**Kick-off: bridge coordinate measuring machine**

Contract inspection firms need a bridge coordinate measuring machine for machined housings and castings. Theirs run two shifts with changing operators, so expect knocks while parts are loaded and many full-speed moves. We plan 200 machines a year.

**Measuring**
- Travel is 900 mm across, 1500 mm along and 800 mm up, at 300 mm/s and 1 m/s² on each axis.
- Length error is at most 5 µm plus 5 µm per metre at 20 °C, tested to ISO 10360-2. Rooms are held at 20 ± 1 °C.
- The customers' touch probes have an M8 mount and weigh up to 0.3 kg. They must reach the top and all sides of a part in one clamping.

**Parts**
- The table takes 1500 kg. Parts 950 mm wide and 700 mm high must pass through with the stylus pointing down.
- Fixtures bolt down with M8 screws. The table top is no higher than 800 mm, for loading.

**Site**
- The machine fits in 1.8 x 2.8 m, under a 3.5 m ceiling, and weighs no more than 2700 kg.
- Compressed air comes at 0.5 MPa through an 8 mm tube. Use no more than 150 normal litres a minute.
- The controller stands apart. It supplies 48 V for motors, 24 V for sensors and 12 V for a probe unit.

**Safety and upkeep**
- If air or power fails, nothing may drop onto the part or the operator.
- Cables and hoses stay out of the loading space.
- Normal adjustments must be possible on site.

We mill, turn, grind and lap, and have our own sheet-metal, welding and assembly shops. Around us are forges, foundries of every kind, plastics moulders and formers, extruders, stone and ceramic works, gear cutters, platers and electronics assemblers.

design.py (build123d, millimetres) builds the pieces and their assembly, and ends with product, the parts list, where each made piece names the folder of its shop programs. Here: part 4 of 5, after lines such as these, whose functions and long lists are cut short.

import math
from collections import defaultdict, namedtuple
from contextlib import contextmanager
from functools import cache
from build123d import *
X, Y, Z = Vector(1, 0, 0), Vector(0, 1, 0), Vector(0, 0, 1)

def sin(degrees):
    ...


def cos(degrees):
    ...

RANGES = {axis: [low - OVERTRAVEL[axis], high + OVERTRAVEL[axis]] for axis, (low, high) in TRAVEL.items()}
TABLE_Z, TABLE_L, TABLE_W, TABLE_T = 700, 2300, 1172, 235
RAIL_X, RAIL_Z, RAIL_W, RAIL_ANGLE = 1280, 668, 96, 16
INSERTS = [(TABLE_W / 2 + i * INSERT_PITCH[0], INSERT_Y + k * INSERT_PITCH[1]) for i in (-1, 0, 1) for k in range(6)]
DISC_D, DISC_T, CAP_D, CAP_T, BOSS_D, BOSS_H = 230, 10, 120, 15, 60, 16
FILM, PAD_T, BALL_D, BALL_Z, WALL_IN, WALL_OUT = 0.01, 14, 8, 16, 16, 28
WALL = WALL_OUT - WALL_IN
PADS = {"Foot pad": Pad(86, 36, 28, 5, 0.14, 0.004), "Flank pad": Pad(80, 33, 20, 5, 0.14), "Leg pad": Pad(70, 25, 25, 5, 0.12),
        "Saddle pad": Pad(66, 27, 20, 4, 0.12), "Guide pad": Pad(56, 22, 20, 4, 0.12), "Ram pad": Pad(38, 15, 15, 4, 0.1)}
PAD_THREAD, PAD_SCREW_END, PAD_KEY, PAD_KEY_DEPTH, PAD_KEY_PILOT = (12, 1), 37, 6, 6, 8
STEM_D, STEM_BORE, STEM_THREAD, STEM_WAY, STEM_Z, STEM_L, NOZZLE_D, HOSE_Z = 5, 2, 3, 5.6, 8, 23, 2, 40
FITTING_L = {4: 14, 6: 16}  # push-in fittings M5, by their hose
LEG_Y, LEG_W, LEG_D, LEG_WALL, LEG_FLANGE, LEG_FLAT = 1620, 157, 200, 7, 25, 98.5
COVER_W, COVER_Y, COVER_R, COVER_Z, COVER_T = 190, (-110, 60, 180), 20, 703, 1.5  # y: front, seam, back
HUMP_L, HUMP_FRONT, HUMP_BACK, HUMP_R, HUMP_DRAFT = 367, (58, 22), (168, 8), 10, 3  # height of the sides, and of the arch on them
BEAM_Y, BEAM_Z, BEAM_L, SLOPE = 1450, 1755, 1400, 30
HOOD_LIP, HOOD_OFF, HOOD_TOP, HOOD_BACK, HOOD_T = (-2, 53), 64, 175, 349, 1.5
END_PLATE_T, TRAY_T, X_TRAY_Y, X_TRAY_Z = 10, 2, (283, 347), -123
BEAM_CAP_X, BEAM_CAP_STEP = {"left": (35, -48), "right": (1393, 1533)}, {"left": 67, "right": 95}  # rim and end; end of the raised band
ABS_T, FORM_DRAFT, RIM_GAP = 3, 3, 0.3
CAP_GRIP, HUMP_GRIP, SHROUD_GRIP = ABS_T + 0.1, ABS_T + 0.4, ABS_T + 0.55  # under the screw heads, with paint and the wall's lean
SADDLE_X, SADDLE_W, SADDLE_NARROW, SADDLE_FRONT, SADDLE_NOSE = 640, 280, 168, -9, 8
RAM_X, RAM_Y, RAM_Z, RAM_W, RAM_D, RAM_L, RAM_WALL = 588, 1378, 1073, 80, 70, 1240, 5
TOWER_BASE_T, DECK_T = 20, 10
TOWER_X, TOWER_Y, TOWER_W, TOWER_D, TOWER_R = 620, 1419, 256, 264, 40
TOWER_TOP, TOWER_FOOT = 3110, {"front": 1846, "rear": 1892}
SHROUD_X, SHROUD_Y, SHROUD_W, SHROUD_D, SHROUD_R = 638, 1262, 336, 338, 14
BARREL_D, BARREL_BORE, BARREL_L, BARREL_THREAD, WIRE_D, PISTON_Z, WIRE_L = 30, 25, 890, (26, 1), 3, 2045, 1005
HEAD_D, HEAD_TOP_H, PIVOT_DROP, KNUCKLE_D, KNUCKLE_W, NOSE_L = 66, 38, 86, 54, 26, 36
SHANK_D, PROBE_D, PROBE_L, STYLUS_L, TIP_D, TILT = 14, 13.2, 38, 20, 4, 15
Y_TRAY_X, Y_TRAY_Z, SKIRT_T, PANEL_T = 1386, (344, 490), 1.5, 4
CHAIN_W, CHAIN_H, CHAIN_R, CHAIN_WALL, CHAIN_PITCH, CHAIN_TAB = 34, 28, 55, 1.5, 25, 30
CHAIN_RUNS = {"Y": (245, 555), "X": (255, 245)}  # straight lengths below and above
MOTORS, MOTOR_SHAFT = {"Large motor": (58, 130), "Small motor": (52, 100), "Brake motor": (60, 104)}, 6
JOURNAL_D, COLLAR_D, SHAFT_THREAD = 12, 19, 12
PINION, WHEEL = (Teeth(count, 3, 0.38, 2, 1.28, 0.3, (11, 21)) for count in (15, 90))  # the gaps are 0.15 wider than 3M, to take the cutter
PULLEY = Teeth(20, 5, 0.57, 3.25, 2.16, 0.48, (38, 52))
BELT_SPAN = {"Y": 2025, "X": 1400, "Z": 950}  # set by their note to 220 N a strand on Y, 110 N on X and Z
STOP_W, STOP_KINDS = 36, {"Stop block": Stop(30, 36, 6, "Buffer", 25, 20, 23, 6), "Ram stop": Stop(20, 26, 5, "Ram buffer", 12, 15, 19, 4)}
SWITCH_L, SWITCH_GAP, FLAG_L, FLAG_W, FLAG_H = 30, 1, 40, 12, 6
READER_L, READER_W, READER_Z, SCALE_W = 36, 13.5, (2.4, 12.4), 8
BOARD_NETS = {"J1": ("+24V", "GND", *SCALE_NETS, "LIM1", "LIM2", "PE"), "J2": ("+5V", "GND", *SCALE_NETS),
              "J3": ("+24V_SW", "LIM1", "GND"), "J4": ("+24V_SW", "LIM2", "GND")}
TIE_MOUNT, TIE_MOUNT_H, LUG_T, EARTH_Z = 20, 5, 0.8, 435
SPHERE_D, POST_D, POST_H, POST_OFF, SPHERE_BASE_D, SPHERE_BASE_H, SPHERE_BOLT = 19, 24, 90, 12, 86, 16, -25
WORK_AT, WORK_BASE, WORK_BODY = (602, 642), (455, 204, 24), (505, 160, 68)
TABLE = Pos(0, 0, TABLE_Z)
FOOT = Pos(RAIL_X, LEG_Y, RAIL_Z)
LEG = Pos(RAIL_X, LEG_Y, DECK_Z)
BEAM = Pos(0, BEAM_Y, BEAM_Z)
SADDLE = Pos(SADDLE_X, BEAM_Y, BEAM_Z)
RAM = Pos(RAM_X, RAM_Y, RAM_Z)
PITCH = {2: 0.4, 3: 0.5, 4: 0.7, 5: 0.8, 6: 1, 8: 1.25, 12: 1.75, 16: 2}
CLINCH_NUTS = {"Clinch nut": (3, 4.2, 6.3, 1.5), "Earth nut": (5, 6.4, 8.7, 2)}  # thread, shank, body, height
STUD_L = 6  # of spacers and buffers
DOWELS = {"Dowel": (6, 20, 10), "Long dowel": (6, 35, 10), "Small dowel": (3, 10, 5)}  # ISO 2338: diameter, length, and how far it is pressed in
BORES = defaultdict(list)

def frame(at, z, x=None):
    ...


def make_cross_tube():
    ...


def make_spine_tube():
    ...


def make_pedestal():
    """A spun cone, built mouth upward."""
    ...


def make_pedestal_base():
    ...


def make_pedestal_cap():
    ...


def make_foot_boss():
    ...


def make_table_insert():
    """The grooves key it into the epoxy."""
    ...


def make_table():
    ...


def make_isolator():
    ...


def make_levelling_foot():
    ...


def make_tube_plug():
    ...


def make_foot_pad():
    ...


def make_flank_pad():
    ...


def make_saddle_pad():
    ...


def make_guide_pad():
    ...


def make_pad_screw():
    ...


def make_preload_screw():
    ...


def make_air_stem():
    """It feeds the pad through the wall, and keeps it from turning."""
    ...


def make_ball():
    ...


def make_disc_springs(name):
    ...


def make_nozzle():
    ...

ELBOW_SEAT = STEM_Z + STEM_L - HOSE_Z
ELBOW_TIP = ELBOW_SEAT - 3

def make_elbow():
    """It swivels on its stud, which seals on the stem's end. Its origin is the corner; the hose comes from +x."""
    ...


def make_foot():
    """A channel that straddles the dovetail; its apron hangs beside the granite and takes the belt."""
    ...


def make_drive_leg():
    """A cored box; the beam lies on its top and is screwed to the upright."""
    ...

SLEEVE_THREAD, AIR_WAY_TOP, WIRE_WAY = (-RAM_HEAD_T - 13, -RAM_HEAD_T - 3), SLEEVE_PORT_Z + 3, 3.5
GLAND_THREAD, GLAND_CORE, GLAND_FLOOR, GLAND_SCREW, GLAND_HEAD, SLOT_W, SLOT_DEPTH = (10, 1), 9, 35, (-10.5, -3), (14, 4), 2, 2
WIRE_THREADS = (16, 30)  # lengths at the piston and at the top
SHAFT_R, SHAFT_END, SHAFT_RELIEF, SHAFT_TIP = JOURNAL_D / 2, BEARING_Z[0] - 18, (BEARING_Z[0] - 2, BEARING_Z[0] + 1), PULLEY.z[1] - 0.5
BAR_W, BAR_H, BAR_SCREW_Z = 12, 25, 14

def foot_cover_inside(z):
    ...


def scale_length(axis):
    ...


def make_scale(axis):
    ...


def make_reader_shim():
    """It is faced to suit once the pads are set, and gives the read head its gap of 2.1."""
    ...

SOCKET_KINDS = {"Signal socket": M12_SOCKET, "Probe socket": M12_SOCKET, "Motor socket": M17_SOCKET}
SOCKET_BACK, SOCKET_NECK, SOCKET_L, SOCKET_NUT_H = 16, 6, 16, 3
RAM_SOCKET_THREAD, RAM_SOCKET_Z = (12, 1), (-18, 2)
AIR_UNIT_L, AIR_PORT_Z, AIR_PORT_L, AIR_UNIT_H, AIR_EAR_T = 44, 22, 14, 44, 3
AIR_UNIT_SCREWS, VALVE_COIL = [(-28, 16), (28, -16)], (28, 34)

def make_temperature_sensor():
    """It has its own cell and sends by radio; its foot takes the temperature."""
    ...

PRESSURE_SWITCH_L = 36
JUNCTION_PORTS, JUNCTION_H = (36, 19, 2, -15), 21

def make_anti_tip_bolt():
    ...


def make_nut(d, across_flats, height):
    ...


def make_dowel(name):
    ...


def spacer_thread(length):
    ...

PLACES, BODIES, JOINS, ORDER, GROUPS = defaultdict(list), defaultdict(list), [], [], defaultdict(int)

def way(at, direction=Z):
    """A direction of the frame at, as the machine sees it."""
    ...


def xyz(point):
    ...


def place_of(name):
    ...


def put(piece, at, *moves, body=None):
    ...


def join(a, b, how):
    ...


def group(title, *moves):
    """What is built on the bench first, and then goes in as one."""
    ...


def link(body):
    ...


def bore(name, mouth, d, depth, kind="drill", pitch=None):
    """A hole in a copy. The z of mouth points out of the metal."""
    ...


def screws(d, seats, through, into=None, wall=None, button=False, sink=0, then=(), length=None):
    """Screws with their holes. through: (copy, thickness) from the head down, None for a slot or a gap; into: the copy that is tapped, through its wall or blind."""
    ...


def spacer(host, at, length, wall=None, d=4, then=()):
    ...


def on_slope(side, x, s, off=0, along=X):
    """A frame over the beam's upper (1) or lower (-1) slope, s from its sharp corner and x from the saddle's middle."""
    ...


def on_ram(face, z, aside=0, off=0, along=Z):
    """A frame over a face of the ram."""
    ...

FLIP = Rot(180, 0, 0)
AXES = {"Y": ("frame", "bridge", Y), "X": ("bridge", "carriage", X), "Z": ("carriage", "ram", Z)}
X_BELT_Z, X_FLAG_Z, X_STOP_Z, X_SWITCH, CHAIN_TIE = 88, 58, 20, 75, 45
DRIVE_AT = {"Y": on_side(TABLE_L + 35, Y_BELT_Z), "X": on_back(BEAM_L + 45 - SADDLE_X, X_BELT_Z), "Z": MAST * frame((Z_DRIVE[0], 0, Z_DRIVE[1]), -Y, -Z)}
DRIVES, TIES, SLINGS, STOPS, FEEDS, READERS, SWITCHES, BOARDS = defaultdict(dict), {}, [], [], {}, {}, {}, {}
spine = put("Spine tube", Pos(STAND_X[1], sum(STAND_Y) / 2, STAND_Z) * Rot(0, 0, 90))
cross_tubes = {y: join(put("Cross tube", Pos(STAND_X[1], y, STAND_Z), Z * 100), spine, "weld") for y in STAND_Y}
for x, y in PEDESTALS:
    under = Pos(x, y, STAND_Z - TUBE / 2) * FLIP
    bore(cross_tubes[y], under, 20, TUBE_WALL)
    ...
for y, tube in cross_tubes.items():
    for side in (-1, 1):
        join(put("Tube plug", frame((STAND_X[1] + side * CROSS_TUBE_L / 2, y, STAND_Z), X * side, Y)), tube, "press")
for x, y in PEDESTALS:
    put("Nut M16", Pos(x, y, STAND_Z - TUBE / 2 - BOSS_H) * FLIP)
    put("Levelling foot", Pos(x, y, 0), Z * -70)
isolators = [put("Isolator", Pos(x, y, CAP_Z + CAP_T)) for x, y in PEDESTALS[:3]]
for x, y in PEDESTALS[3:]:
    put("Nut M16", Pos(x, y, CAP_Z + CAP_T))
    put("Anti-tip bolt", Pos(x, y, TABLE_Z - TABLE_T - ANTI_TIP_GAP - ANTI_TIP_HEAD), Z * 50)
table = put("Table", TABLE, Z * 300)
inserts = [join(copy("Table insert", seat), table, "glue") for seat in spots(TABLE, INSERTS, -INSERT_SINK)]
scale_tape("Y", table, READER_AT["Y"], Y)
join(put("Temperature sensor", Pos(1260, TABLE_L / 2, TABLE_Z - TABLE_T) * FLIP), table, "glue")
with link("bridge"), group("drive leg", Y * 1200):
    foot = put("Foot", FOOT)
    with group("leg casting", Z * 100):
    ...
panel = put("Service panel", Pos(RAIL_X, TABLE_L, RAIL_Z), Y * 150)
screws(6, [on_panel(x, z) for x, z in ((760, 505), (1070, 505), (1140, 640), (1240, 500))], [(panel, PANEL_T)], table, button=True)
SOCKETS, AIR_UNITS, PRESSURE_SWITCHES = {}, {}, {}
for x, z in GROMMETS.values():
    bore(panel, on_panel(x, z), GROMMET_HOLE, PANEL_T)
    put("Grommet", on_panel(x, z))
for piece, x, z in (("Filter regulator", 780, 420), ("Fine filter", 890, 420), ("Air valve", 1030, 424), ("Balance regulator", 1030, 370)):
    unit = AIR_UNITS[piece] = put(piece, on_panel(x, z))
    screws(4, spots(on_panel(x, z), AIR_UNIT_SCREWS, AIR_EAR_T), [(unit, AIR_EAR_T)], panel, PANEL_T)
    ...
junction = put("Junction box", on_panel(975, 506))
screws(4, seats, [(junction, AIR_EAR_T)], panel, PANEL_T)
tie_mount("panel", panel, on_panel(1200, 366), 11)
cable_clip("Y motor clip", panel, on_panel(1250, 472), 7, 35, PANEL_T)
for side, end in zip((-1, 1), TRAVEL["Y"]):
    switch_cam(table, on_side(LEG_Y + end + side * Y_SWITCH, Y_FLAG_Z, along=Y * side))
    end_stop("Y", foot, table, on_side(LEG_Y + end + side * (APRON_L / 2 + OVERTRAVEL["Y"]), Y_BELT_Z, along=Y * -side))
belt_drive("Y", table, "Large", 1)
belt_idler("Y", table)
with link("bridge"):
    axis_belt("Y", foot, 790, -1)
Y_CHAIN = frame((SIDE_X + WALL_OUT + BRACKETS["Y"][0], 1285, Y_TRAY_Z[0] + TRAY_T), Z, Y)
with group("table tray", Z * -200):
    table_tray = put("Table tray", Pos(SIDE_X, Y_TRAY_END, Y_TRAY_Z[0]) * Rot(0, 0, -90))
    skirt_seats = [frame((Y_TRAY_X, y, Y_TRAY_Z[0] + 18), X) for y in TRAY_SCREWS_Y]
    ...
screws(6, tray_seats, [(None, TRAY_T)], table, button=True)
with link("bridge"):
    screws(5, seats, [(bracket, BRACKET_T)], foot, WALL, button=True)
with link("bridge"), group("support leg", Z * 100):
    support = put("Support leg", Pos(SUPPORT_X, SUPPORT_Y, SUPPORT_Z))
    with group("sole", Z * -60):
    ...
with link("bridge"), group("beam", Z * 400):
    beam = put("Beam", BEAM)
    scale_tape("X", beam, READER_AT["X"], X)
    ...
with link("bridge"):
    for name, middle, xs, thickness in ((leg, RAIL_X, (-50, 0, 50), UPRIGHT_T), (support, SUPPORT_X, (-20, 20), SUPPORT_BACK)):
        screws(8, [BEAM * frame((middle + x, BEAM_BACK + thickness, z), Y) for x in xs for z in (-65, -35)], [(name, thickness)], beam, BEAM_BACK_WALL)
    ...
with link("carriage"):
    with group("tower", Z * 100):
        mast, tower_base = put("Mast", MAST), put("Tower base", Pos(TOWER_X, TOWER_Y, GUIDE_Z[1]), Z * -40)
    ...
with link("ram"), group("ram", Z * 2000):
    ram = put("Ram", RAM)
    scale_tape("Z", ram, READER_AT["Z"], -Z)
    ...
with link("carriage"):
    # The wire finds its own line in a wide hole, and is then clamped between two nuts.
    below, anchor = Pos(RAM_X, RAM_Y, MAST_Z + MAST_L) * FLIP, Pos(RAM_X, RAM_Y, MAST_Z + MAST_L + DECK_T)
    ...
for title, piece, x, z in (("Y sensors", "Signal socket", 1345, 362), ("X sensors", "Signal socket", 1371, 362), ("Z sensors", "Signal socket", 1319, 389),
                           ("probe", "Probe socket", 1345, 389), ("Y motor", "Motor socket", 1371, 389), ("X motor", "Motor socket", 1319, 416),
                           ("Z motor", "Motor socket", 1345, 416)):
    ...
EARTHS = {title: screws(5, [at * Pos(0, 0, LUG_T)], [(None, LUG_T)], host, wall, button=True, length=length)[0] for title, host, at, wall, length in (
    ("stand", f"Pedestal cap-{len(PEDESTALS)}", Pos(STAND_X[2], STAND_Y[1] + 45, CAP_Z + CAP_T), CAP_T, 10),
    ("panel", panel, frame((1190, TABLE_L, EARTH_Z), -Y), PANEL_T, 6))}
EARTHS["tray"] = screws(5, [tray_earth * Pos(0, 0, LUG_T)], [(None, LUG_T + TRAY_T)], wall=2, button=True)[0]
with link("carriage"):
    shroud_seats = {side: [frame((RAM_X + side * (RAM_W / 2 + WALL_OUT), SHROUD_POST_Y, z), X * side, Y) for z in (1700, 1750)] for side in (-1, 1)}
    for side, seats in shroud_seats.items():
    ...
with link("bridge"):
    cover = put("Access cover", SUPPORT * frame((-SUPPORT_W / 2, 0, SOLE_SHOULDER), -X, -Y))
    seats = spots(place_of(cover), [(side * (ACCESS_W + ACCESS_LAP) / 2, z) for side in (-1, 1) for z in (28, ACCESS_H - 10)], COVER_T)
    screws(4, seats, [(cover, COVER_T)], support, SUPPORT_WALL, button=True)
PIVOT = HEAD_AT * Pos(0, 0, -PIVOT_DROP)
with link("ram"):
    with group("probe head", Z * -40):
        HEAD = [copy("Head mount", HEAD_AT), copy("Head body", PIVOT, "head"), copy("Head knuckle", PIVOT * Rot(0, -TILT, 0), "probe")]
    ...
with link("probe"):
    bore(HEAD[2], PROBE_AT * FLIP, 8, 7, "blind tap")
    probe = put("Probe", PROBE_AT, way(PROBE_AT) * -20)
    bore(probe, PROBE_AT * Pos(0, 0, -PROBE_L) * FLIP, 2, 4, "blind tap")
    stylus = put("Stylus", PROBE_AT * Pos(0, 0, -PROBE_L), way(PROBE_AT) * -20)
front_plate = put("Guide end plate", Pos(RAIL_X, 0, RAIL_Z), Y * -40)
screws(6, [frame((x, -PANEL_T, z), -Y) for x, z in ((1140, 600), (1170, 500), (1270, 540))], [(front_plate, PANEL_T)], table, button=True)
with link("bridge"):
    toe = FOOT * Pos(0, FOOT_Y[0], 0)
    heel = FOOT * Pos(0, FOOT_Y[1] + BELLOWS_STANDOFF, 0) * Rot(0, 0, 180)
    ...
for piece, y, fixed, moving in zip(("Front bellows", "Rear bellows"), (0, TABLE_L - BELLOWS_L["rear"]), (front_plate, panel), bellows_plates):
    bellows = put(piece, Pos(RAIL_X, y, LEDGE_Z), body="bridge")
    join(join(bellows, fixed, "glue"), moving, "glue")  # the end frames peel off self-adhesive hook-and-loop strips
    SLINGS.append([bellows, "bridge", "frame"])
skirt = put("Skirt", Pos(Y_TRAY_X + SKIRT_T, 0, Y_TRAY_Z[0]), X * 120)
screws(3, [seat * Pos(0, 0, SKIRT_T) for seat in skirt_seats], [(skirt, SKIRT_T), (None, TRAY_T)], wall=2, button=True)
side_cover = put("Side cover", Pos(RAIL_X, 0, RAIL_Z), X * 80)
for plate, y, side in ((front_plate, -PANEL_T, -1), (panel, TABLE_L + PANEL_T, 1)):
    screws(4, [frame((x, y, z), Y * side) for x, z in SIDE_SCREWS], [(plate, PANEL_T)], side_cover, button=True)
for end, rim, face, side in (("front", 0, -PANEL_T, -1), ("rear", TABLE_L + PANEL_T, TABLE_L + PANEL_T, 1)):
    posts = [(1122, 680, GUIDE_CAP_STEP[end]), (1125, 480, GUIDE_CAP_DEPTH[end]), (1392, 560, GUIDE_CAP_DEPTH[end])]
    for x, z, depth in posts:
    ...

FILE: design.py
# The bridge's covers
with link("bridge"):
    for piece, y, heights, clear in (("Leg front cover", 0, (70, 470, 870), -95), ("Leg rear cover", 75, (70, 870), 140)):
        seats = {out: [LEG * frame((out * LEG_W / 2, y, z), X * out) for z in heights] for out in (-1, 1)}
        for seat in seats[-1] + seats[1]:
            spacer(leg, seat, 15, LEG_WALL)
        cover = put(piece, Pos(RAIL_X, LEG_Y, COVER_Z), *[Y * clear, Z * 20] * 2, X * 500)
        for row in seats.values():
            screws(4, [seat * Pos(0, 0, 15 + COVER_T) for seat in row], [(cover, COVER_T)], button=True)
    hump = put("Foot cover", Pos(RAIL_X, LEG_Y + COVER_Y[0], COVER_Z), Z * 100)
    for side in (-1, 1):
        out = Vector(side * cos(HUMP_DRAFT), 0, sin(HUMP_DRAFT))
        for bar in bars:
            screws(4, [place_of(bar) * frame((side * foot_cover_inside(BAR_SCREW_Z), 0, BAR_SCREW_Z), out) * Pos(0, 0, HUMP_GRIP)], [(hump, HUMP_GRIP)], bar, button=True)
    hood = put("Hood", BEAM * Pos(-END_PLATE_T, 0, 0), X * 1500)
    for plate, x in zip(end_plates.values(), (-END_PLATE_T / 2, BEAM_L + END_PLATE_T / 2)):
        for seat in (on_slope(1, x - SADDLE_X, 130, HOOD_OFF), BEAM * Pos(x, 290, HOOD_TOP)):
            screws(4, [seat], [(hood, HOOD_T)], plate, button=True)
    for title, face, side in (("left", -END_PLATE_T, -1), ("right", BEAM_L + END_PLATE_T, 1)):
        rim, end = BEAM_CAP_X[title]
        posts = ((90, -15), (208, 155), (320, -90))
        for y, z in posts:
            spacer(end_plates[title], BEAM * frame((face, y, z), X * side), abs(end - face) - ABS_T, END_PLATE_T)
        cap = put(f"{title.capitalize()} beam cap", BEAM * Plane.YZ.offset(rim).location, X * side * 160)
        screws(4, [BEAM * frame((end + side * (CAP_GRIP - ABS_T), y, z), X * side) for y, z in posts], [(cap, CAP_GRIP)], button=True)

# The carriage's covers
with link("carriage"):
    seats = [on_slope(-1, x, 150, WALL_OUT) for x in (-16, 16)]
    for seat in seats:
        spacer(saddle, seat, 20, WALL, then=[Z * -400])
    cover = put("Pad cover", on_slope(-1, 0, 118, WALL_OUT + 20), Z * -400)
    screws(4, [seat * Pos(0, 0, 20 + COVER_T) for seat in seats], [(cover, COVER_T)], button=True, then=[Z * -400])
    seats = [on_ram(-Y, TOWER_FOOT["front"] + 10, aside, WALL_OUT) for aside in (-38, 45)]
    for seat in seats:
        spacer(guide, seat, 25)
    for title, turn, plates in (("rear", 180, {tower_base: TOWER_BASE_T, tower_top: DECK_T}), ("front", 0, {tower_top: DECK_T})):
        at = Pos(TOWER_X, TOWER_Y, 0) * Rot(0, 0, turn)
        cover = put(f"Tower {title} cover", at * Pos(0, 0, TOWER_FOOT[title]), Z * 50, way(at, Y) * -400)
        for plate, thickness in plates.items():
            screws(4, [at * frame((x, -TOWER_D / 2, place_of(plate).position.Z + thickness / 2), -Y) for x in (-35, 35)], [(cover, ABS_T)], plate, button=True)
    screws(4, [seat * Pos(0, 0, 25 + ABS_T) for seat in seats], [(cover, ABS_T)], button=True)
    shroud = put("Carriage cover", Pos(SHROUD_X, SHROUD_Y, BEAM_Z), Y * -400)
    for side, seats in shroud_seats.items():
        screws(4, [seat * Pos(0, 0, 100 + 50 * side + SHROUD_GRIP) for seat in seats], [(shroud, SHROUD_GRIP)], button=True)

# On the table: the reference sphere and a workpiece
SPHERE_AT = TABLE * Pos(INSERTS[9][0] - SPHERE_BOLT, INSERTS[9][1], 0)
with group("reference sphere", Z * 10, Y * -200):
    base, post_at = put("Sphere base", SPHERE_AT), SPHERE_AT * Pos(POST_OFF, 0, SPHERE_BASE_H)
    post = put("Sphere post", post_at)
    screws(8, [SPHERE_AT * Pos(POST_OFF, 0, 0) * FLIP], [(base, SPHERE_BASE_H)], post, sink=9)
    bore(post, post_at * Pos(0, 0, POST_H), 6, 10, "blind tap")
    put("Reference sphere", post_at * Pos(0, 0, POST_H))
screws(8, [SPHERE_AT * Pos(SPHERE_BOLT, 0, SPHERE_BASE_H)], [(base, SPHERE_BASE_H)], sink=9)
join(put("Workpiece", TABLE * Pos(*WORK_AT)), table, "rests")
join(put("Temperature sensor", TABLE * Pos(WORK_AT[0] - 160, WORK_AT[1] - 200)), table, "rests")  # the part's, taken off it for probing


# ---------------------------------------------------------------- wiring and air

# The controller stands in a cabinet of its own, and its cables end at the sockets of the service panel.
#   48 V, 20 A: three servo amplifiers. Y motor 3.9 A (10 A peak), X and Z motors 2.1 A (5 A peak). Each motor cable has an earth core, and the
#               tachometer's pair in a screen of its own. The three sockets differ in their coding.
#   24 V, 2 A:  a trunk of twisted pairs to each axis board, which feeds two limit switches and makes 5 V, 0.12 A for the read head;
#               the Z brake (0.25 A), from the safety relay through the Z motor's cable;
#               the air valve (2 W, one line to open it and one to shut it) and the three pressure switches, through the junction box.
#   12 V, 1 A:  the probe head, with its two motors, its data pair and the probe's contact. Only its own plug fits its socket.
# The stop button on the jog box, a limit switch or a pressure switch makes the amplifiers brake the axes (stop category 1). After 0.2 s, or at
# once if the mains fail, the safety relay drops the 48 V, shorts the armatures and lets the Z brake close. The valve stays as it is, so the pads float on.
# The earth cores bond bridge and carriage through the motors and the boards' screws; the probe cable's screen bonds the ram at its socket.
# Each axis homes on its scale's reference mark.
# The temperature sensors run on their own cells, and send to a receiver in the cabinet, which takes its current from the 24 V and has its aerial outside.

HARNESSES = []
COLOURS = ("white", "brown", "green", "yellow", "grey", "pink", "blue", "red", "black", "violet")  # DIN 47100
EARTH_COLOURS = {"PE": "green-yellow", "SCREEN": "clear"}
HEAD_NETS = ("+12V", "0V_HEAD", "D+", "D-", "PROBE", "PROBE_RETURN", "CRASH", "SCREEN")
MOTOR_NETS = {axis: [*(f"{axis}_{net}" for net in ("M+", "M-", "T+", "T-", *brake)), "SCREEN", "PE"] for axis, brake in (("X", ()), ("Y", ()), ("Z", ("BRAKE+", "BRAKE-")))}


def end_on(name, by, at, out, **more):
    return {"on": name, "by": by, "at": xyz(place_of(name) * Pos(at)), "out": xyz(way(place_of(name), out)), **more}


def port(fitting):
    return end_on(fitting, "fitting", (0, 0, FITTING_L[4 if fitting.startswith("Fitting 4") else 6]), Z)


def feed(title):
    return end_on(FEEDS[title], "fitting", (FITTING_L[4], 0, 0), X)


def unit_port(unit, end, height=0):
    return end_on(AIR_UNITS[unit], "fitting", (end * (AIR_UNIT_L / 2 + AIR_PORT_L), height, AIR_PORT_Z), X * end)


def socket_lead(title, back=-SOCKET_BACK):
    return end_on(SOCKETS[title], "lead", (0, 0, back), -Z)


def earth_lug(title, out):
    screw = place_of(EARTHS[title])
    return {"on": EARTHS[title], "by": "ring M5", "at": xyz(screw * Pos(0, 0, -LUG_T)), "out": xyz(out), "row": xyz(way(screw))}


def motor_plug(axis, side):
    motor = DRIVES[axis]["motor"][0]
    out = way(place_of(motor).inverse(), side)
    return end_on(motor, f"Micro-Fit 2x{len(MOTOR_NETS[axis]) // 2}", out * 22 + Z * (12 - MOTORS[motor.rpartition("-")[0]][1]), out)


def reader_lead(axis):
    return end_on(READERS[axis], "lead", (READER_L / 2, 0, WALL_IN / 2), X)


def board_plug(axis, ref):
    return {"board": BOARDS[axis], "ref": ref, "keyed": "numbered sleeves"}


def hose(start, end, d=4):
    return {"kind": f"PU hose {d} mm", "d": d, "from": start, "to": end}


def cable(kind, d, start, end, nets, amps, colours=COLOURS, mm2=None):
    """amps, and mm2 if they are thicker: the first two cores; the others carry signals, or the brake's current."""
    left = iter([f"{colour} {mm2} mm2" if mm2 and k < 2 else colour for k, colour in enumerate(colours)])
    return {"kind": kind, "d": d, "from": start, "to": end,
            "cores": [[net, str(k + 1), str(k + 1), EARTH_COLOURS.get(net) or next(left), amps if k < 2 else 0.25 if "BRAKE" in net else 0.02] for k, net in enumerate(nets)]}


def reader_cable(axis):
    return cable("9x0.08 twisted-pair screened cable", 4.2, f"{axis} reader", f"{axis} J2", BOARD_NETS["J2"], 0.12)


def motor_cable(axis, d, amps, mm2):
    nets = MOTOR_NETS[axis]
    return cable(f"{len(nets)}x0.14 screened robot cable with a screened pair", d, f"{axis} power", f"{axis} motor", nets, amps, mm2=mm2)


def probe_cable(start, end):
    return cable("8x0.14 twisted-pair screened robot cable", 5.8, start, end, HEAD_NETS, 0.9, mm2=0.5)


def harness(name, ends, runs, cables, breakouts=None):
    """The hoses of the foot's front and inner pads are laid on the bench, the rest once the machine stands."""
    named = {stop for run in runs for stop in (run["via"] if isinstance(run, dict) else run) if isinstance(stop, str)}
    holds = {title: hold for title, hold in TIES.items() if title in named}
    holds.update({title: {"at": list(at), "along": list(along)} for title, (at, along) in (breakouts or {}).items()})
    after = TIES["apron"]["tie"] if name in ("Front pads", "Hose, inner rear") else WIRED_AFTER
    HARNESSES.append({"name": name, "after": after, "ends": ends, "holds": holds, "runs": runs, "cables": cables})


def tied(*via):
    return {"via": list(via), "cover": "ties"}


def in_chain(axis, at):
    below, above = CHAIN_RUNS[axis]
    bend = [xyz(at * Pos(-below - CHAIN_R * sin(angle), 0, CHAIN_H / 2 + CHAIN_R - CHAIN_R * cos(angle))) for angle in range(0, 181, 45)]
    return {"via": [f"{axis} chain foot", round(below + above + math.pi * CHAIN_R + 2 * CHAIN_TIE), *bend, f"{axis} chain top"], "chain": True}


SWITCH_PLUGS = [(axis, k, f"J{k + 3}") for axis in AXES for k in (0, 1)]
harness("Main",
        {**{f"{axis} socket": socket_lead(f"{axis} sensors") for axis in AXES},
         **{f"{axis} {ref}": board_plug(axis, ref) for axis in AXES for ref in ("J1", "J3", "J4")},
         **{f"{axis} switch {k}": end_on(SWITCHES[axis][k], "lead", (0, 0, SWITCH_L), Z) for axis, k, _ in SWITCH_PLUGS},
         "Y reader": reader_lead("Y"), "Y J2": board_plug("Y", "J2"),
         "X power": socket_lead("X motor"), "X motor": motor_plug("X", -Z), "Z power": socket_lead("Z motor"), "Z motor": motor_plug("Z", Z),
         "head socket": socket_lead("probe"), "ram plug": end_on(SOCKETS["ram"], "push-pull 8", (0, 0, RAM_SOCKET_Z[1]), Z),
         "valve": unit_port("Air valve", -1), "Y air": port(Y_AIR[0]), "Y air out": port(Y_AIR[2][0]), "X air": port(X_AIR[0]),
         "regulator": unit_port("Balance regulator", -1), "balance": port(BALANCE_PORT),
         "support port": port(Y_AIR[2][1]), "support": feed("support"), "outer rear port": port(Y_AIR[2][2]), "outer rear": feed("outer rear"),
         "foot rear port": port(Y_AIR[2][3]), "foot rear": feed("foot rear")},
        [  # from the service panel through the Y chain
            ["valve", 155, [1130, 2322, 395], "panel"],
            ["regulator", 140, "panel"],
            ["panel", 385, [1270, 2334, 363], [1307, 2334, 362], [1319, 2308, 362], [1319, 2285, 362], "tray rear"],
            ["Y socket", 212, "tray rear"],
            ["X socket", 212, [1368, 2240, 362], "tray rear"],
            ["Z socket", 220, "tray rear"],
            ["head socket", 215, "tray rear"],
            ["X power", 225, "tray rear"],
            ["Z power", 221, "tray rear"],
            tied("tray rear", 385, "tray middle"),
            tied("tray middle", 380, "Y chain foot"),
            in_chain("Y", Y_CHAIN),

            # up the drive leg
            tied("Y chain top", 300, [1370, 1730, 472], [1372, 1775, 518], [1370, 1778, 570], "heel"),
            ["Y reader", 145, [1318, 1745, 576], [1338, 1772, 584], [1354, 1778, 612], "heel"],
            ["Y switch 0", 150, [1358, 1527, 560], [1346, 1585, 574], "apron"],
            ["apron", 185, [1345, 1722, 580], [1353, 1768, 602], "heel"],
            ["Y switch 1", 120, [1357, 1729, 568], [1359, 1764, 604], "heel"],
            ["heel", 175, "leg foot"],
            ["outer rear", 173, [1365, 1702, 664], [1368, 1718, 697], [1354, 1732, 735], "leg foot"],
            ["foot rear", 145, [1260, 1780, 713], [1285, 1778, 728], [1312, 1750, 748], "leg foot"],
            ["leg foot", 130, [1290, 1732, 828], "Y air"],
            ["leg foot", 150, [1302, 1731, 895], "foot rear port"],
            ["leg foot", 165, [1308, 1731, 905], "outer rear port"],
            tied("leg foot", 298, "leg low"),
            ["Y air out", 155, [1305, 1731, 968], "leg low"],
            ["support port", 175, [1309, 1731, 952], "leg low"],
            ["leg low", 222, [1320, 1747, 1150], [1305, 1779, 1203], [1272, 1773, 1216], "Y J1"],
            ["leg low", 150, [1304, 1752, 1128], [1282, 1768, 1168], "Y J2"],
            ["leg low", 158, [1285, 1752, 1135], [1256, 1758, 1175], "Y J3"],
            ["leg low", 165, [1275, 1748, 1128], [1245, 1758, 1175], "Y J4"],
            tied("leg low", 253, "leg middle"),
            tied("leg middle", 213, "leg top"),
            # along the beam
            ["leg top", 225, [1295, 1760, 1630], [1295, 1780, 1692], "beam end"],
            ["beam end", 330, [1405, 1762, 1712], [1460, 1715, 1700], [1465, 1650, 1686], [1452, 1598, 1698], "X motor"],
            ["beam end", 2590, [1402, 1754, 1714], [1438, 1710, 1712], [1444, 1660, 1712], [1428, 1624, 1712], [1390, 1620, 1708], [1280, 1630, 1678],
             [140, 1645, 1678], [65, 1645, 1692], [45, 1645, 1672], [45, 1645, 1640], [35, 1642, 900], [14, 1640, 775], [14, 1640, 752], "support"],
            tied("leg top", 225, [1318, 1742, 1605], [1265, 1762, 1646], "beam tray end"),
            tied("beam tray end", 223, "beam tray middle"),
            tied("beam tray middle", 228, "X chain foot"),
            in_chain("X", X_CHAIN),
            # over the saddle
            tied("X chain top", 255, [778, 1766, 1775], [790, 1765, 1835], [789, 1742, 1888], "saddle back"),
            ["X switch 0", 330, [570, 1740, 1816], [620, 1758, 1835], [755, 1748, 1888], "saddle back"],
            ["X switch 1", 190, [718, 1738, 1820], [750, 1742, 1880], "saddle back"],
            ["saddle back", 100, "saddle top"],
            ["saddle top", 105, [778, 1548, 1859], "X air"],
            ["saddle top", 130, "saddle nose"],
            ["saddle nose", 220, [800, 1420, 1782], [794, 1382, 1772], [766, 1366, 1768], [738, 1384, 1766], "X J1"],
            ["saddle nose", 220, [800, 1432, 1794], [794, 1384, 1804], [766, 1366, 1814], [738, 1384, 1818], "Z J1"],
            ["saddle nose", 180, [784, 1425, 1765], [768, 1392, 1742], [746, 1388, 1735], "X J3"],
            ["saddle nose", 160, [783, 1432, 1762], [778, 1404, 1738], [762, 1396, 1733], "X J4"],
            ["saddle nose", 240, [795, 1425, 1770], [790, 1385, 1728], [765, 1348, 1728], "carriage front"],
            # up the tower and down the ram
            ["carriage front", 110, [730, 1344, 1825], "tower front"],
            ["tower front", 130, [720, 1362, 1820], [734, 1385, 1790], "Z J3"],
            ["tower front", 140, [726, 1358, 1815], [750, 1385, 1790], "Z J4"],
            tied("tower front", 290, [714, 1372, 1920], [704, 1440, 1936], [692, 1498, 1948], [688, 1511, 1990], "tower foot"),
            ["tower foot", 240, [688, 1515, 2100], [652, 1525, 2132], [617, 1532, 2104], "Z motor"],
            ["tower foot", 195, [678, 1500, 2115], [645, 1492, 2142], [616, 1480, 2122], "Z switch 0"],
            ["tower foot", 190, "mast low"],
            ["mast low", 283, "mast middle"],
            ["mast middle", 336, "mast top"],
            ["mast top", 174, [692, 1474, 2913], [677, 1476, 2959], "Z switch 1"],
            ["mast middle", 435, [696, 1482, 2570], [645, 1525, 2640], [565, 1534, 2655], [528, 1518, 2636], [518, 1485, 2595], "loop"],
            ["loop", 610, [525, 1473, 2205], [525, 1459, 2170], [525, 1424, 2156], [525, 1389, 2170], [525, 1375, 2205], "ram"],
            ["ram", 61, [531, 1375, 2342], "balance"],
            ["ram", 190, [528, 1368, 2368], [560, 1360, 2402], [598, 1359, 2398], "ram plug"]],
        [*[cable("12x0.14 twisted-pair screened robot cable", 6.3, f"{axis} socket", f"{axis} J1", BOARD_NETS["J1"], 0.1) for axis in AXES],
         motor_cable("X", 6, 2.1, 0.34), motor_cable("Z", 6.3, 2.1, 0.34),
         *[cable("3x0.14 cable", 3, f"{axis} switch {k}", f"{axis} {ref}", BOARD_NETS[ref], 0.02, ("brown", "black", "blue")) for axis, k, ref in SWITCH_PLUGS],
         probe_cable("head socket", "ram plug"), reader_cable("Y"),
         hose("valve", "Y air", 6), hose("Y air out", "X air", 6), hose("regulator", "balance", 6),
         *[hose(f"{title} port", title) for title in ("support", "outer rear", "foot rear")]],
        {"tower front": ((718, 1350, 1870), (0, 0, 1)), "tower foot": ((688, 1511, 2040), (0, 0, 1))})

harness("Y motor", {"Y power": socket_lead("Y motor"), "Y motor": motor_plug("Y", -Z)},
        [["Y power", 330, [1371, 2250, 398], [1370, 2234, 430], [1369, 2252, 463], [1368, 2300, 470], [1357, 2338, 463], [1315, 2349, 458], "Y motor clip"],
         ["Y motor clip", 135, [1205, 2340, 495], [1187, 2336, 540], "Y motor"]], [motor_cable("Y", 6.5, 3.9, 0.5)])
harness("Ram", {"ram socket": socket_lead("ram", RAM_SOCKET_Z[0]), "head": end_on(HEAD[0], "push-pull 8", (0, 0, 20), Z, fitted_in_place=True)},
        [["ram socket", 1290, [612, 1359, 1400], [594, 1373, 1220], "head"]], [probe_cable("ram socket", "head")])
for title, side, length in (("stand", -X, 470), ("tray", X, 155)):
    HARNESSES.append({"name": f"Earth, {title}", "after": WIRED_AFTER, "ends": {"panel": earth_lug("panel", side), title: earth_lug(title, Y)},
                      "runs": [["panel", length, title]], "wires": [["PE", "panel.1", f"{title}.1", "2.5 mm2 green-yellow"]]})
for axis, run in (("X", ["X reader", 240, [738, 1484, 1717], [754, 1450, 1704], [748, 1400, 1690], [733, 1368, 1706], [724, 1388, 1733], "X J2"]),
                  ("Z", ["Z reader", 250, [642, 1405, 1668], [670, 1402, 1661], [692, 1385, 1712], [705, 1366, 1760], [722, 1386, 1785], "Z J2"])):
    harness(f"{axis} read head", {f"{axis} reader": reader_lead(axis), f"{axis} J2": board_plug(axis, "J2")}, [run], [reader_cable(axis)])

AIR_LEADS = [*[(f"{unit} switch", end_on(switch, "lead", (0, 0, PRESSURE_SWITCH_L), Z), 0.01) for unit, switch in PRESSURE_SWITCHES.items()],
             ("Valve coil", end_on(AIR_UNITS["Air valve"], "lead", (0, (AIR_UNIT_L + VALVE_COIL[1]) / 2, AIR_PORT_Z + VALVE_COIL[0] / 2), Z), 0.09)]
for (title, lead, amps), socket, length in zip(AIR_LEADS, (0, 2, 1, 3), (150, 140, 215, 105)):
    harness(title, {"unit": lead, "box": end_on(junction, "M8 4", (JUNCTION_PORTS[socket], 0, JUNCTION_H), Z, keyed="numbered sleeves")}, [["unit", length, "box"]],
            [{"kind": "4x0.14 cable", "d": 3.4, "from": "unit", "to": "box", "amps": amps}])

FRONT_PADS = ("outer front", "foot front", "inner front")
harness("Front pads", {**{title: feed(title) for title in FRONT_PADS}, **{f"{title} port": port(fitting) for title, fitting in zip(FRONT_PADS, Y_AIR[1][1:])}},
        [["foot front", 145, "deck"],
         ["inner front", 243, [1192, 1228, 675], [1192, 1238, 702], [1222, 1266, 714], "deck"],
         ["outer front", 243, [1368, 1228, 675], [1368, 1238, 702], [1338, 1266, 714], "deck"],
         ["deck", 545, [1280, 1405, 708], [1280, 1520, 738], [1277, 1700, 741], [1276, 1724, 741], [1255, 1744, 760], [1212, 1735, 815], "leg hoses"],
         ["leg hoses", 100, [1199, 1731, 922], "outer front port"],
         ["leg hoses", 85, [1204, 1731, 912], "foot front port"],
         ["leg hoses", 65, [1209, 1731, 902], "inner front port"]],
        [hose(f"{title} port", title) for title in FRONT_PADS], {"leg hoses": ((1205, 1731, 860), (0, 0, 1))})

BACK_PADS = ("back left", "back right", "back middle")
harness("Back pads", {**{title: feed(title) for title in BACK_PADS}, **{f"{title} port": port(fitting) for title, fitting in zip(BACK_PADS, X_AIR[1][1:])}},
        [*[[f"{title} port", 129, "saddle crown"] for title in BACK_PADS],
         ["saddle crown", 227, [668, 1720, 1900], [618, 1744, 1872], [590, 1740, 1828], [588, 1721, 1793], "back left"],
         ["saddle crown", 187, [688, 1720, 1895], [696, 1740, 1858], [697, 1736, 1820], [682, 1719, 1792], "back right"],
         ["saddle crown", 192, [684, 1720, 1895], [687, 1741, 1858], [687, 1738, 1818], [679, 1721, 1786], "back middle"]],
        [hose(f"{title} port", title) for title in BACK_PADS])

# Single hoses: their two ends, diameter, cut length and way
for title, start, end, d, *run in (
        ("supply", unit_port("Filter regulator", -1), unit_port("Fine filter", 1), 6, 38),
        ("bearing air", unit_port("Fine filter", -1, 4), unit_port("Air valve", 1), 6, 69),
        ("balance air", unit_port("Fine filter", -1, -12), unit_port("Balance regulator", 1), 6, 83),
        ("ram air", port(X_AIR[2][2]), port(Z_AIR[0]), 6, 190, [685, 1448, 1797], [684, 1412, 1764], [672, 1384, 1764]),
        ("inner rear", port(Y_AIR[1][0]), None, 4, 365, [1196, 1740, 935], [1194, 1742, 800], [1191, 1722, 705], [1192, 1704, 668]),
        ("top", port(X_AIR[1][0]), None, 4, 17),
        ("nose left", port(X_AIR[2][0]), None, 4, 137, [645, 1484, 1821]),
        ("nose right", port(X_AIR[2][3]), None, 4, 56),
        ("right high", port(Z_AIR[1][0]), None, 4, 100, [668, 1424, 1895], [668, 1418, 1935]),
        ("rear high", port(Z_AIR[1][1]), None, 4, 155, [668, 1434, 1885], [666, 1446, 1930], [645, 1453, 1956]),
        ("rear low", port(Z_AIR[1][3]), None, 4, 210, [665, 1434, 1825], [662, 1434, 1735], [655, 1449, 1710]),
        ("under left", port(Z_AIR[1][4]), None, 4, 305, [668, 1427, 1815], [669, 1427, 1740], [669, 1440, 1704], [645, 1468, 1692], [609, 1492, 1684]),
        ("under right", port(Z_AIR[1][5]), None, 4, 257, [670, 1421, 1805], [675, 1420, 1745], [677, 1432, 1714], [677, 1470, 1696]),
        ("front high", port(Z_AIR[2][0]), None, 4, 150, [666, 1320, 1881], [640, 1303, 1886], [595, 1303, 1900]),
        ("left high", port(Z_AIR[2][1]), None, 4, 295, [666, 1320, 1870], [640, 1303, 1875], [535, 1305, 1880], [511, 1325, 1884], [508, 1368, 1898]),
        ("left low", port(Z_AIR[2][2]), None, 4, 330, [665, 1318, 1860], [635, 1303, 1866], [595, 1303, 1858], [532, 1305, 1820], [509, 1328, 1806], [508, 1372, 1775]),
        ("front low left", port(Z_AIR[2][3]), None, 4, 220, [666, 1320, 1844], [640, 1303, 1840], [575, 1303, 1798]),
        ("front low right", port(Z_AIR[2][4]), None, 4, 175, [666, 1320, 1832], [642, 1303, 1822], [612, 1303, 1785]),
        ("right low", port(Z_AIR[2][5]), None, 4, 130, [668, 1335, 1805], [668, 1339, 1770], [668, 1345, 1730])):
    harness(f"Hose, {title}", {"from": start, "to": end or feed(title)}, [["from", *run, "to"]], [hose("from", "to", d)])


# ---------------------------------------------------------------- parts list

ALU, PROFILE, SHEET, CAST = "aluminium 6061-T6", "aluminium 6063-T6", "aluminium 5052-H32", "aluminium A356"
STEEL, STAINLESS = "mild steel S235", "stainless steel 303"
WHITE, GREY, BLACK, BRIGHT = "#efeeea paint", "#8b8c8e paint", "#17181a paint", "aluminium"
HARD_COAT, BLACK_COAT = "#4b4d52 paint", BLACK  # anodised, plain or dyed black; "paint" only gives the colour
MADE = {
    "Spine tube": (STEEL, BLACK), "Cross tube": (STEEL, BLACK), "Foot boss": (STEEL, BLACK), "Pedestal base": (STEEL, BLACK),
    "Pedestal": ("steel DC01", BLACK), "Pedestal cap": (STEEL, BLACK), "Table insert": (STAINLESS, "stainless steel"),
    **{pad: (ALU, HARD_COAT) for pad in PADS},
    "Pad screw": ("alloy steel 42CrMo4", "blackened steel"), "Preload screw": ("alloy steel 42CrMo4", "blackened steel"), "Air stem": ("brass C260", "brass"),
    "Manifold": (ALU, BRIGHT), "Long manifold": (ALU, BRIGHT),
    "Foot": (CAST, BRIGHT), "Drive leg": (CAST, BRIGHT), "Support leg": (PROFILE, WHITE), "Sole": (ALU, WHITE), "Beam": (PROFILE, HARD_COAT),
    "Beam end plate": (ALU, BRIGHT), "Saddle": (CAST, BRIGHT), "Back plate": (ALU, BRIGHT), "Ram guide": (PROFILE, BRIGHT),
    "Tower base": (ALU, BRIGHT), "Tower top": (ALU, BRIGHT), "Mast": (PROFILE, BRIGHT),
    "Ram": (PROFILE, BLACK_COAT), "Ram plate": (ALU, BLACK_COAT), "Ram head": (ALU, BRIGHT),
    "Barrel": (ALU, HARD_COAT), "Barrel sleeve": (ALU, BRIGHT), "Wire guide": ("brass C360", "brass"), "Piston": ("brass C360", "brass"),
    "Balance wire": ("stainless steel 304", "stainless steel"),
    "Drive plate": (ALU, BRIGHT), "Tower drive plate": (ALU, BRIGHT), "Bearing housing": (ALU, BRIGHT), "Bearing spacer": (ALU, BRIGHT),
    "Drive shaft": ("alloy steel 42CrMo4", "blackened steel"), "Pinion": (ALU, BRIGHT), "Belt wheel": (ALU, BRIGHT), "Drive pulley": (ALU, BRIGHT),
    "Idler": (ALU, BRIGHT), "Idler post": (STAINLESS, "stainless steel"), "Tensioner": (ALU, BRIGHT), "Belt clamp": (ALU, BRIGHT), "Belt jaw": (ALU, BRIGHT),
    "Idler cap": (STAINLESS, "stainless steel"), "Reader shim": (ALU, BRIGHT), "Ram stop": (ALU, BRIGHT), "Nip guard": (SHEET, BRIGHT),
    "Stop block": (ALU, BRIGHT), "Y chain bracket": (SHEET, BRIGHT), "X chain bracket": (SHEET, BRIGHT),
    "Hood": (SHEET, "#3b3c46 paint"), "Beam tray": (SHEET, "#3b3c46 paint"), "Table tray": ("steel DC01", "#55585a paint"), "Skirt": (SHEET, "#55585a paint"),
    "Leg front cover": (SHEET, WHITE), "Leg rear cover": (SHEET, WHITE), "Pad cover": (SHEET, WHITE), "Foot cover": ("ABS", WHITE), "Cover bar": (ALU, BRIGHT),
    "Carriage cover": ("ABS", WHITE), "Tower front cover": ("ABS", WHITE), "Tower rear cover": ("ABS", WHITE),
    "Left beam cap": ("ABS", GREY), "Right beam cap": ("ABS", GREY), "Front guide cap": ("ABS", "#6b6c6c paint"), "Rear guide cap": ("ABS", "#6b6c6c paint"),
    "Side cover": (PROFILE, WHITE), "Guide end plate": (SHEET, "#55585a paint"), "Service panel": (STEEL, "zinc steel"), "Bellows plate": (SHEET, WHITE),
    "Board plate": (ALU, BRIGHT), "Axis board": ("FR4", "green plastic"),
    "Sphere base": ("steel C45", "blackened steel"), "Sphere post": ("steel C45", "blackened steel"),
    "Inner spacer": (STAINLESS, "stainless steel"), "Switch cam": (ALU, BRIGHT), "Access cover": (SHEET, WHITE),
}

HEAD_UNIT = "indexing probe head, a 12 V gear motor on each of two axes, steps of 15 degrees"
LARGE_MOTOR, SMALL_MOTOR = "DC servo motor 48 V 150 W 0.45 N m with tachometer", "DC servo motor 48 V 80 W 0.22 N m with tachometer"
BRAKE_MOTOR = SMALL_MOTOR + " and spring-applied brake 24 V 6 W 0.5 N m"
# Bought units: name, material, finish, grams. On stone, cloth, ceramic and sapphire the finish only gives their own colour
UNITS = {
    "Table": ("lapped granite table 2300 x 1325 x 235, grade 00, with dovetail and bonded side inserts", "granite", "#3d3e3c paint", 2105000),
    "Isolator": ("rubber-metal machine mount 120 x 35, M16, 25 kN", "rubber", "black rubber", 1000),
    "Levelling foot": ("levelling foot 100, M16, 30 kN", "steel", "zinc steel", 700),
    "Tube plug": ("ribbed plug for square tube 70", "HDPE", "black plastic", 26),
    "Disc springs": ("disc spring stack, 12 x DIN 2093 A8 in series, 210 N", "spring steel", "blackened steel", 1.4),
    "Paired disc springs": ("disc spring stack, 6 pairs of DIN 2093 A8, 420 N", "spring steel", "blackened steel", 1.4),
    "Nested disc springs": ("disc spring stack, 3 fours of DIN 2093 A8, 840 N", "spring steel", "blackened steel", 1.4),
    "Nozzle": ("sapphire orifice jewel 2 x 3, bore 0.3", "glass", "#b0203a plastic", 0.04),
    "Elbow": ("swivel push-in elbow M3 with gasket, for hose 4", "brass", "black plastic", 3),
    "Fitting 4": ("push-in fitting M5 for hose 4", "brass", "chrome", 3),
    "Fitting 6": ("push-in fitting M5 for hose 6", "brass", "chrome", 5),
    "Inlet fitting": ("push-in fitting M10x1 for hose 6", "brass", "chrome", 12),
    "Port plug": ("blanking screw M5 with sealing ring", "brass", "chrome", 2),
    "Piston seal": ("low-friction PTFE lip seal 25 x 18 x 4, single acting", "PTFE", "white plastic", 1),
    "Seal washer": ("mudguard washer 3.2 x 20 x 1.2", "steel", "zinc steel", 2.9),
    "Wire washer": ("large washer 3.2 x 9 x 0.8", "steel", "zinc steel", 0.35),
    "Pulley washer": ("mudguard washer 5.3 x 35 x 1.5", "steel", "zinc steel", 11),
    "Key": ("parallel key 4 x 4 x 28, DIN 6885 A", "steel", "steel", 3.4),
    "Large motor": (LARGE_MOTOR, "steel", "black paint", 1570), "Large motor rotor": (LARGE_MOTOR, "steel", "steel", 28),
    "Small motor": (SMALL_MOTOR, "steel", "black paint", 900), "Small motor rotor": (SMALL_MOTOR, "steel", "steel", 21),
    "Brake motor": (BRAKE_MOTOR, "steel", "black paint", 1250), "Brake motor rotor": (BRAKE_MOTOR, "steel", "steel", 22),
    "Motor belt": ("toothed belt HTD 324-3M-9", "rubber", "black rubber", 7),
    "Buffer": ("rubber buffer 25 x 20, M6, 70 Shore A", "rubber", "black rubber", 20),
    "Ram buffer": ("rubber buffer 12 x 15, M4", "rubber", "black rubber", 4),
    "Read head": ("optical linear encoder read head 0.1 um with reference pulse, RS-422, 5 V 120 mA", "zinc", "black paint", 11),
    "Limit switch": ("inductive proximity switch M8x1, 2 mm on all metals, PNP normally closed, 24 V 10 mA", "brass", "chrome", 10),
    "Front bellows": ("pleated way cover of coated fabric, 210 x 28, 50 to 1620 long", "fabric", "#1d2026 paint", 420),
    "Rear bellows": ("pleated way cover of coated fabric, 210 x 28, 50 to 1620 long", "fabric", "#1d2026 paint", 420),
    "Head mount": (HEAD_UNIT, "aluminium", "#d4d4d2 paint", 330), "Head body": (HEAD_UNIT, "aluminium", "#d4d4d2 paint", 300),
    "Head knuckle": (HEAD_UNIT, "aluminium", "#d4d4d2 paint", 120),
    "Probe": ("touch-trigger probe 13.2 x 38, M8", "steel", "stainless steel", 22), "Stylus": ("stylus M2 with ruby ball 4", "steel", "stainless steel", 1),
    "Reference sphere": ("ceramic reference sphere 19 on stem M6", "ceramic", "#a9a7a2 plastic", 19),
    "Workpiece": ("aluminium housing to be measured", "aluminium", BRIGHT, 14000),  # the user's part, neither made nor bought here
    "Signal socket": ("M12 panel socket on its cable, rear mounting M16x1.5, 12 contacts 1.5 A", "brass", "chrome", 22),
    "Probe socket": ("M12 panel socket on its cable, rear mounting M16x1.5, 8 contacts 2 A", "brass", "chrome", 22),
    "Motor socket": ("M17 panel socket on its cable, rear mounting M17x1, 8 contacts 63 V 14 A, coded N, S or H", "brass", "chrome", 30),
    "Ram socket": ("push-pull panel socket on its cable, M12x1, 8 contacts 2 A", "brass", "chrome", 10),
    "Socket nut": ("panel nut M16x1.5", "brass", "chrome", 3), "Motor socket nut": ("panel nut M17x1", "brass", "chrome", 3),
    "Grommet": ("rubber grommet 18 x 13", "rubber", "black rubber", 2),
    "Tie mount": ("self-adhesive cable tie mount 20 x 20", "PA6", "white plastic", 1),
    **{f"Cable clip {d}": (f"cable P-clip {d}", "PA6", "white plastic", round(0.3 + 0.035 * d, 1)) for d in (7, 12, 14, 19, 23)},
    "Filter regulator": ("filter regulator 5 um, 0.4 MPa, with automatic drain, shut-off and check valve, inlet for tube 8", "aluminium", "#5a6068 paint", 380),
    "Fine filter": ("coalescing filter 0.01 um, 200 l/min, with automatic drain", "aluminium", "#5a6068 paint", 260),
    "Pressure gauge": ("pressure gauge 40, 0 to 1 MPa, M5", "brass", "chrome", 60),
    "Air valve": ("3/2 solenoid air valve, bistable, 24 V 2 W with 4-pole M8 lead", "aluminium", "#5a6068 paint", 210),
    "Balance regulator": ("precision air regulator 0.01 to 0.4 MPa, relieving", "aluminium", "#5a6068 paint", 260),
    "Pressure switch": ("pressure switch with display, 0 to 1 MPa, 24 V, with 4-pole M8 lead", "brass", "chrome", 35),
    "Junction box": ("sensor junction box, 4 x M8 4-pole with two signals a port, to M12", "PBT-GF30", "black plastic", 62),
    "Temperature sensor": ("radio temperature sensor 36 x 26 x 12, true to 0.1 K, with lithium cell", "PA6", "white plastic", 15),
    **{f"{axis} belt": (f"toothed belt HTD 5M-12, steel cord, {2 * span + 100} long", "rubber", "black rubber", round(0.1 * span)) for axis, span in BELT_SPAN.items()},
    **{f"{axis} scale": (f"self-adhesive steel tape scale with reference mark, 20 um pitch, {scale_length(axis)} long", "steel", "stainless steel", round(0.019 * scale_length(axis))) for axis in AXES},
    **{f"{axis} energy chain": (f"band-type energy chain 31 x 25, R55, {round(sum(runs) + math.pi * CHAIN_R, -1):.0f} long", "PA6", "black plastic", round(0.3 * sum(runs)))
       for axis, runs in CHAIN_RUNS.items()},
}
STANDARD = {"Ball": "BALL 8", "Pad nut": "ISO4035 M12x1", "Switch nut": "ISO4035 M8x1", "Shaft nut": "ISO7040 M12", "Nut M16": "ISO4035 M16", "Nut M3": "ISO4032 M3",
            "Anti-tip bolt": "ISO4017 M16x40", **{name: f"CLINCH M{size[0]}" for name, size in CLINCH_NUTS.items()},
            **{name: f"ISO2338 {d}x{length}" for name, (d, length, _) in DOWELS.items()},
            "Bearing inner ring": "BEARING 6000", "Bearing outer ring": "BEARING 6000", "Shaft bearing inner ring": "BEARING 6002", "Shaft bearing outer ring": "BEARING 6002"}
SCREW_STANDARDS = {"Screw": "ISO4762", "Button screw": "ISO7380", "Set screw": "ISO4026"}
# Outside threads along z: diameter, pitch, from, to
STUDS = {
    "Pad screw": [(*PAD_THREAD, BALL_Z + 2, PAD_SCREW_END)], "Preload screw": [(*PAD_THREAD, BALL_Z - 1, PAD_SCREW_END)],
    "Drive shaft": [(SHAFT_THREAD, PITCH[SHAFT_THREAD], SHAFT_END, SHAFT_RELIEF[0])], "Barrel sleeve": [(*BARREL_THREAD, *SLEEVE_THREAD)], "Wire guide": [(*GLAND_THREAD, *GLAND_SCREW)],
    "Balance wire": [(WIRE_D, PITCH[WIRE_D], 0, WIRE_THREADS[0]), (WIRE_D, PITCH[WIRE_D], WIRE_L - WIRE_THREADS[1], WIRE_L)],
    "Isolator": [(16, 2, -CAP_T, 0)], "Levelling foot": [(16, 2, 16, 80)], "Fitting 4": [(5, 0.8, -4, 0)], "Fitting 6": [(5, 0.8, -4, 0)],
    "Inlet fitting": [(10, 1, -4, 0)], "Pressure switch": [(5, 0.8, -4, 0)], "Port plug": [(5, 0.8, -4, 0)], "Limit switch": [(8, 1, 0, SWITCH_L)],
    **{size.buffer: [(size.stud, PITCH[size.stud], -STUD_L, 0)] for size in STOP_KINDS.values()},
    "Probe": [(8, 1.25, 0, 5)], "Stylus": [(2, 0.4, 0, 3)], "Reference sphere": [(6, 1, -8, 0)],
    "Elbow": [(STEM_THREAD, PITCH[STEM_THREAD], ELBOW_TIP, ELBOW_SEAT)], "Pressure gauge": [(5, 0.8, -4, 0)], "Ram socket": [(*RAM_SOCKET_THREAD, RAM_SOCKET_Z[0], 0)],
    **{piece: [(size.neck, size.pitch, -PANEL_T, SOCKET_NECK)] for piece, size in SOCKET_KINDS.items()},
}


def threads(piece):
    inside = [{"male": False, "d": h.d, "pitch": h.pitch, "from": list(h.at), "to": xyz(Vector(h.at) + Vector(h.along) * h.depth)} for h in BORES[piece] if h.pitch]
    return inside + [{"male": True, "d": d, "pitch": pitch, "from": [0, 0, z0], "to": [0, 0, z1]} for d, pitch, z0, z1 in STUDS.get(piece, [])]


def listed(piece):
    kind, _, size = piece.rpartition(" ")
    if piece in MADE:
        return {"folder": piece.lower().replace(" ", "_"), "material": MADE[piece][0], "finish": MADE[piece][1], "threads": threads(piece)}
    if piece in UNITS:
        entry = {**dict(zip(("bought", "material", "finish", "grams"), UNITS[piece])), "threads": threads(piece)}
        return {**entry, **{"chain": {"flexible": True}, "seal": {"flexible": True}, "Workpiece": {"prop": True}}.get(size, {})}
    if kind == "Spacer":
        d, length = map(int, size[1:].split("x"))
        return {"bought": f"hexagon spacer {size}, male-female", "material": "steel", "finish": "zinc steel",
                "threads": [{"male": True, "d": d, "pitch": PITCH[d], "from": [0, 0, 0], "to": [0, 0, -STUD_L]},
                            {"male": False, "d": d, "pitch": PITCH[d], "from": [0, 0, length], "to": [0, 0, length - spacer_thread(length)]}]}
    if kind == "Button screw":
        return {"bought": f"{SCREW_STANDARDS[kind]} {size}", "finish": "stainless steel"}
    return {"bought": STANDARD.get(piece) or f"{SCREW_STANDARDS[kind]} {size}"}


JOINTS, COUPLES = [], []
for axis, (fixed, moving, along) in AXES.items():
    at, kit = DRIVE_AT[axis], DRIVES[axis]
    JOINTS.append({"name": axis, "type": "slide", "on": fixed, "moves": moving, "at": xyz({"Y": FOOT, "X": SADDLE * Pos(0, 150, 0), "Z": RAM}[axis]),
                   "axis": xyz(along), "range": RANGES[axis]})
    for part, wheel in (("shaft", "pulley"), ("rotor", "pinion"), ("idler", "idler")):
        JOINTS.append({"name": f"{axis} {part}", "type": "hinge", "on": fixed, "moves": f"{axis} {part}", "at": xyz(place_of(kit[wheel])), "axis": xyz(way(at))})
    degrees_a_mm = -kit["side"] * round(along.dot(way(at, X))) * 360 / (PULLEY.count * PULLEY.pitch)
    COUPLES += [{"follows": f"{axis} shaft", "drive": axis, "ratio": degrees_a_mm, "between": [kit["pulley"], kit["jaw"]], "belt": kit["belt"]},
                {"follows": f"{axis} rotor", "drive": f"{axis} shaft", "ratio": WHEEL.count / PINION.count, "between": [kit["pinion"], kit["wheel"]], "belt": kit["short belt"]},
                {"follows": f"{axis} idler", "drive": f"{axis} shaft", "ratio": 1, "between": [kit["idler"], kit["pulley"]], "belt": kit["belt"]}]
JOINTS += [{"name": "swivel", "type": "hinge", "on": "ram", "moves": "head", "at": xyz(PIVOT), "axis": xyz(Z), "range": [-180, 180]},
           {"name": "tilt", "type": "hinge", "on": "head", "moves": "probe", "at": xyz(PIVOT), "axis": xyz(-Y), "range": [-TILT, 90 - TILT]}]


def touch(x, y, z):
    """Axis values that bring the underside of the upright stylus ball to a point over the table."""
    tip = PIVOT.position.Z - NOSE_L - PROBE_L - STYLUS_L - TIP_D / 2
    return {"X": x - RAM_X, "Y": y - RAM_Y, "Z": TABLE_Z + z - tip, "tilt": -TILT}


WORK_TOP = WORK_BASE[2] + WORK_BODY[2]

if __name__ == "__main__":
    assembly = Compound(children=[
        PLACES["Spine tube"][0] * make_spine_tube(),  # Spine tube-1
        *[at * make_cross_tube() for at in PLACES["Cross tube"]],  # Cross tube
        *[at * make_foot_boss() for at in PLACES["Foot boss"]],  # Foot boss
        *[at * make_pedestal_base() for at in PLACES["Pedestal base"]],  # Pedestal base
        *[at * make_pedestal() for at in PLACES["Pedestal"]],  # Pedestal
        *[at * make_pedestal_cap() for at in PLACES["Pedestal cap"]],  # Pedestal cap
        *[at * make_tube_plug() for at in PLACES["Tube plug"]],  # Tube plug
        *[at * make_nut(16, 24, 8) for at in PLACES["Nut M16"]],  # Nut M16
        *[at * make_levelling_foot() for at in PLACES["Levelling foot"]],  # Levelling foot
        *[at * make_isolator() for at in PLACES["Isolator"]],  # Isolator
        *[at * make_anti_tip_bolt() for at in PLACES["Anti-tip bolt"]],  # Anti-tip bolt
        PLACES["Table"][0] * make_table(),  # Table-1
        *[at * make_table_insert() for at in PLACES["Table insert"]],  # Table insert
        PLACES["Y scale"][0] * make_scale("Y"),  # Y scale-1
        *[at * make_temperature_sensor() for at in PLACES["Temperature sensor"]],  # Temperature sensor
        PLACES["Foot"][0] * make_foot(),  # Foot-1
        *[at * make_pad_screw() for at in PLACES["Pad screw"]],  # Pad screw
        *[at * make_nut(12, 18, 6) for at in PLACES["Pad nut"]],  # Pad nut
        *[at * make_ball() for at in PLACES["Ball"]],  # Ball
        *[at * make_foot_pad() for at in PLACES["Foot pad"]],  # Foot pad
        *[at * make_nozzle() for at in PLACES["Nozzle"]],  # Nozzle
        *[at * make_air_stem() for at in PLACES["Air stem"]],  # Air stem
        *[at * make_elbow() for at in PLACES["Elbow"]],  # Elbow
        PLACES["Drive leg"][0] * make_drive_leg(),  # Drive leg-1
        *[at * make_dowel("Dowel") for at in PLACES["Dowel"]],  # Dowel
        *[at * make_dowel("Small dowel") for at in PLACES["Small dowel"]],  # Small dowel
        PLACES["Long dowel"][0] * make_dowel("Long dowel"),  # Long dowel-1
        *[at * make_flank_pad() for at in PLACES["Flank pad"]],  # Flank pad
        *[at * make_saddle_pad() for at in PLACES["Saddle pad"]],  # Saddle pad
        *[at * make_guide_pad() for at in PLACES["Guide pad"]],  # Guide pad
        *[at * make_preload_screw() for at in PLACES["Preload screw"]],  # Preload screw
        *[at * make_disc_springs("Paired disc springs") for at in PLACES["Paired disc springs"]],  # Paired disc springs
        *[at * make_disc_springs("Nested disc springs") for at in PLACES["Nested disc springs"]],  # Nested disc springs
        *[at * make_reader_shim() for at in PLACES["Reader shim"]],  # Reader shim
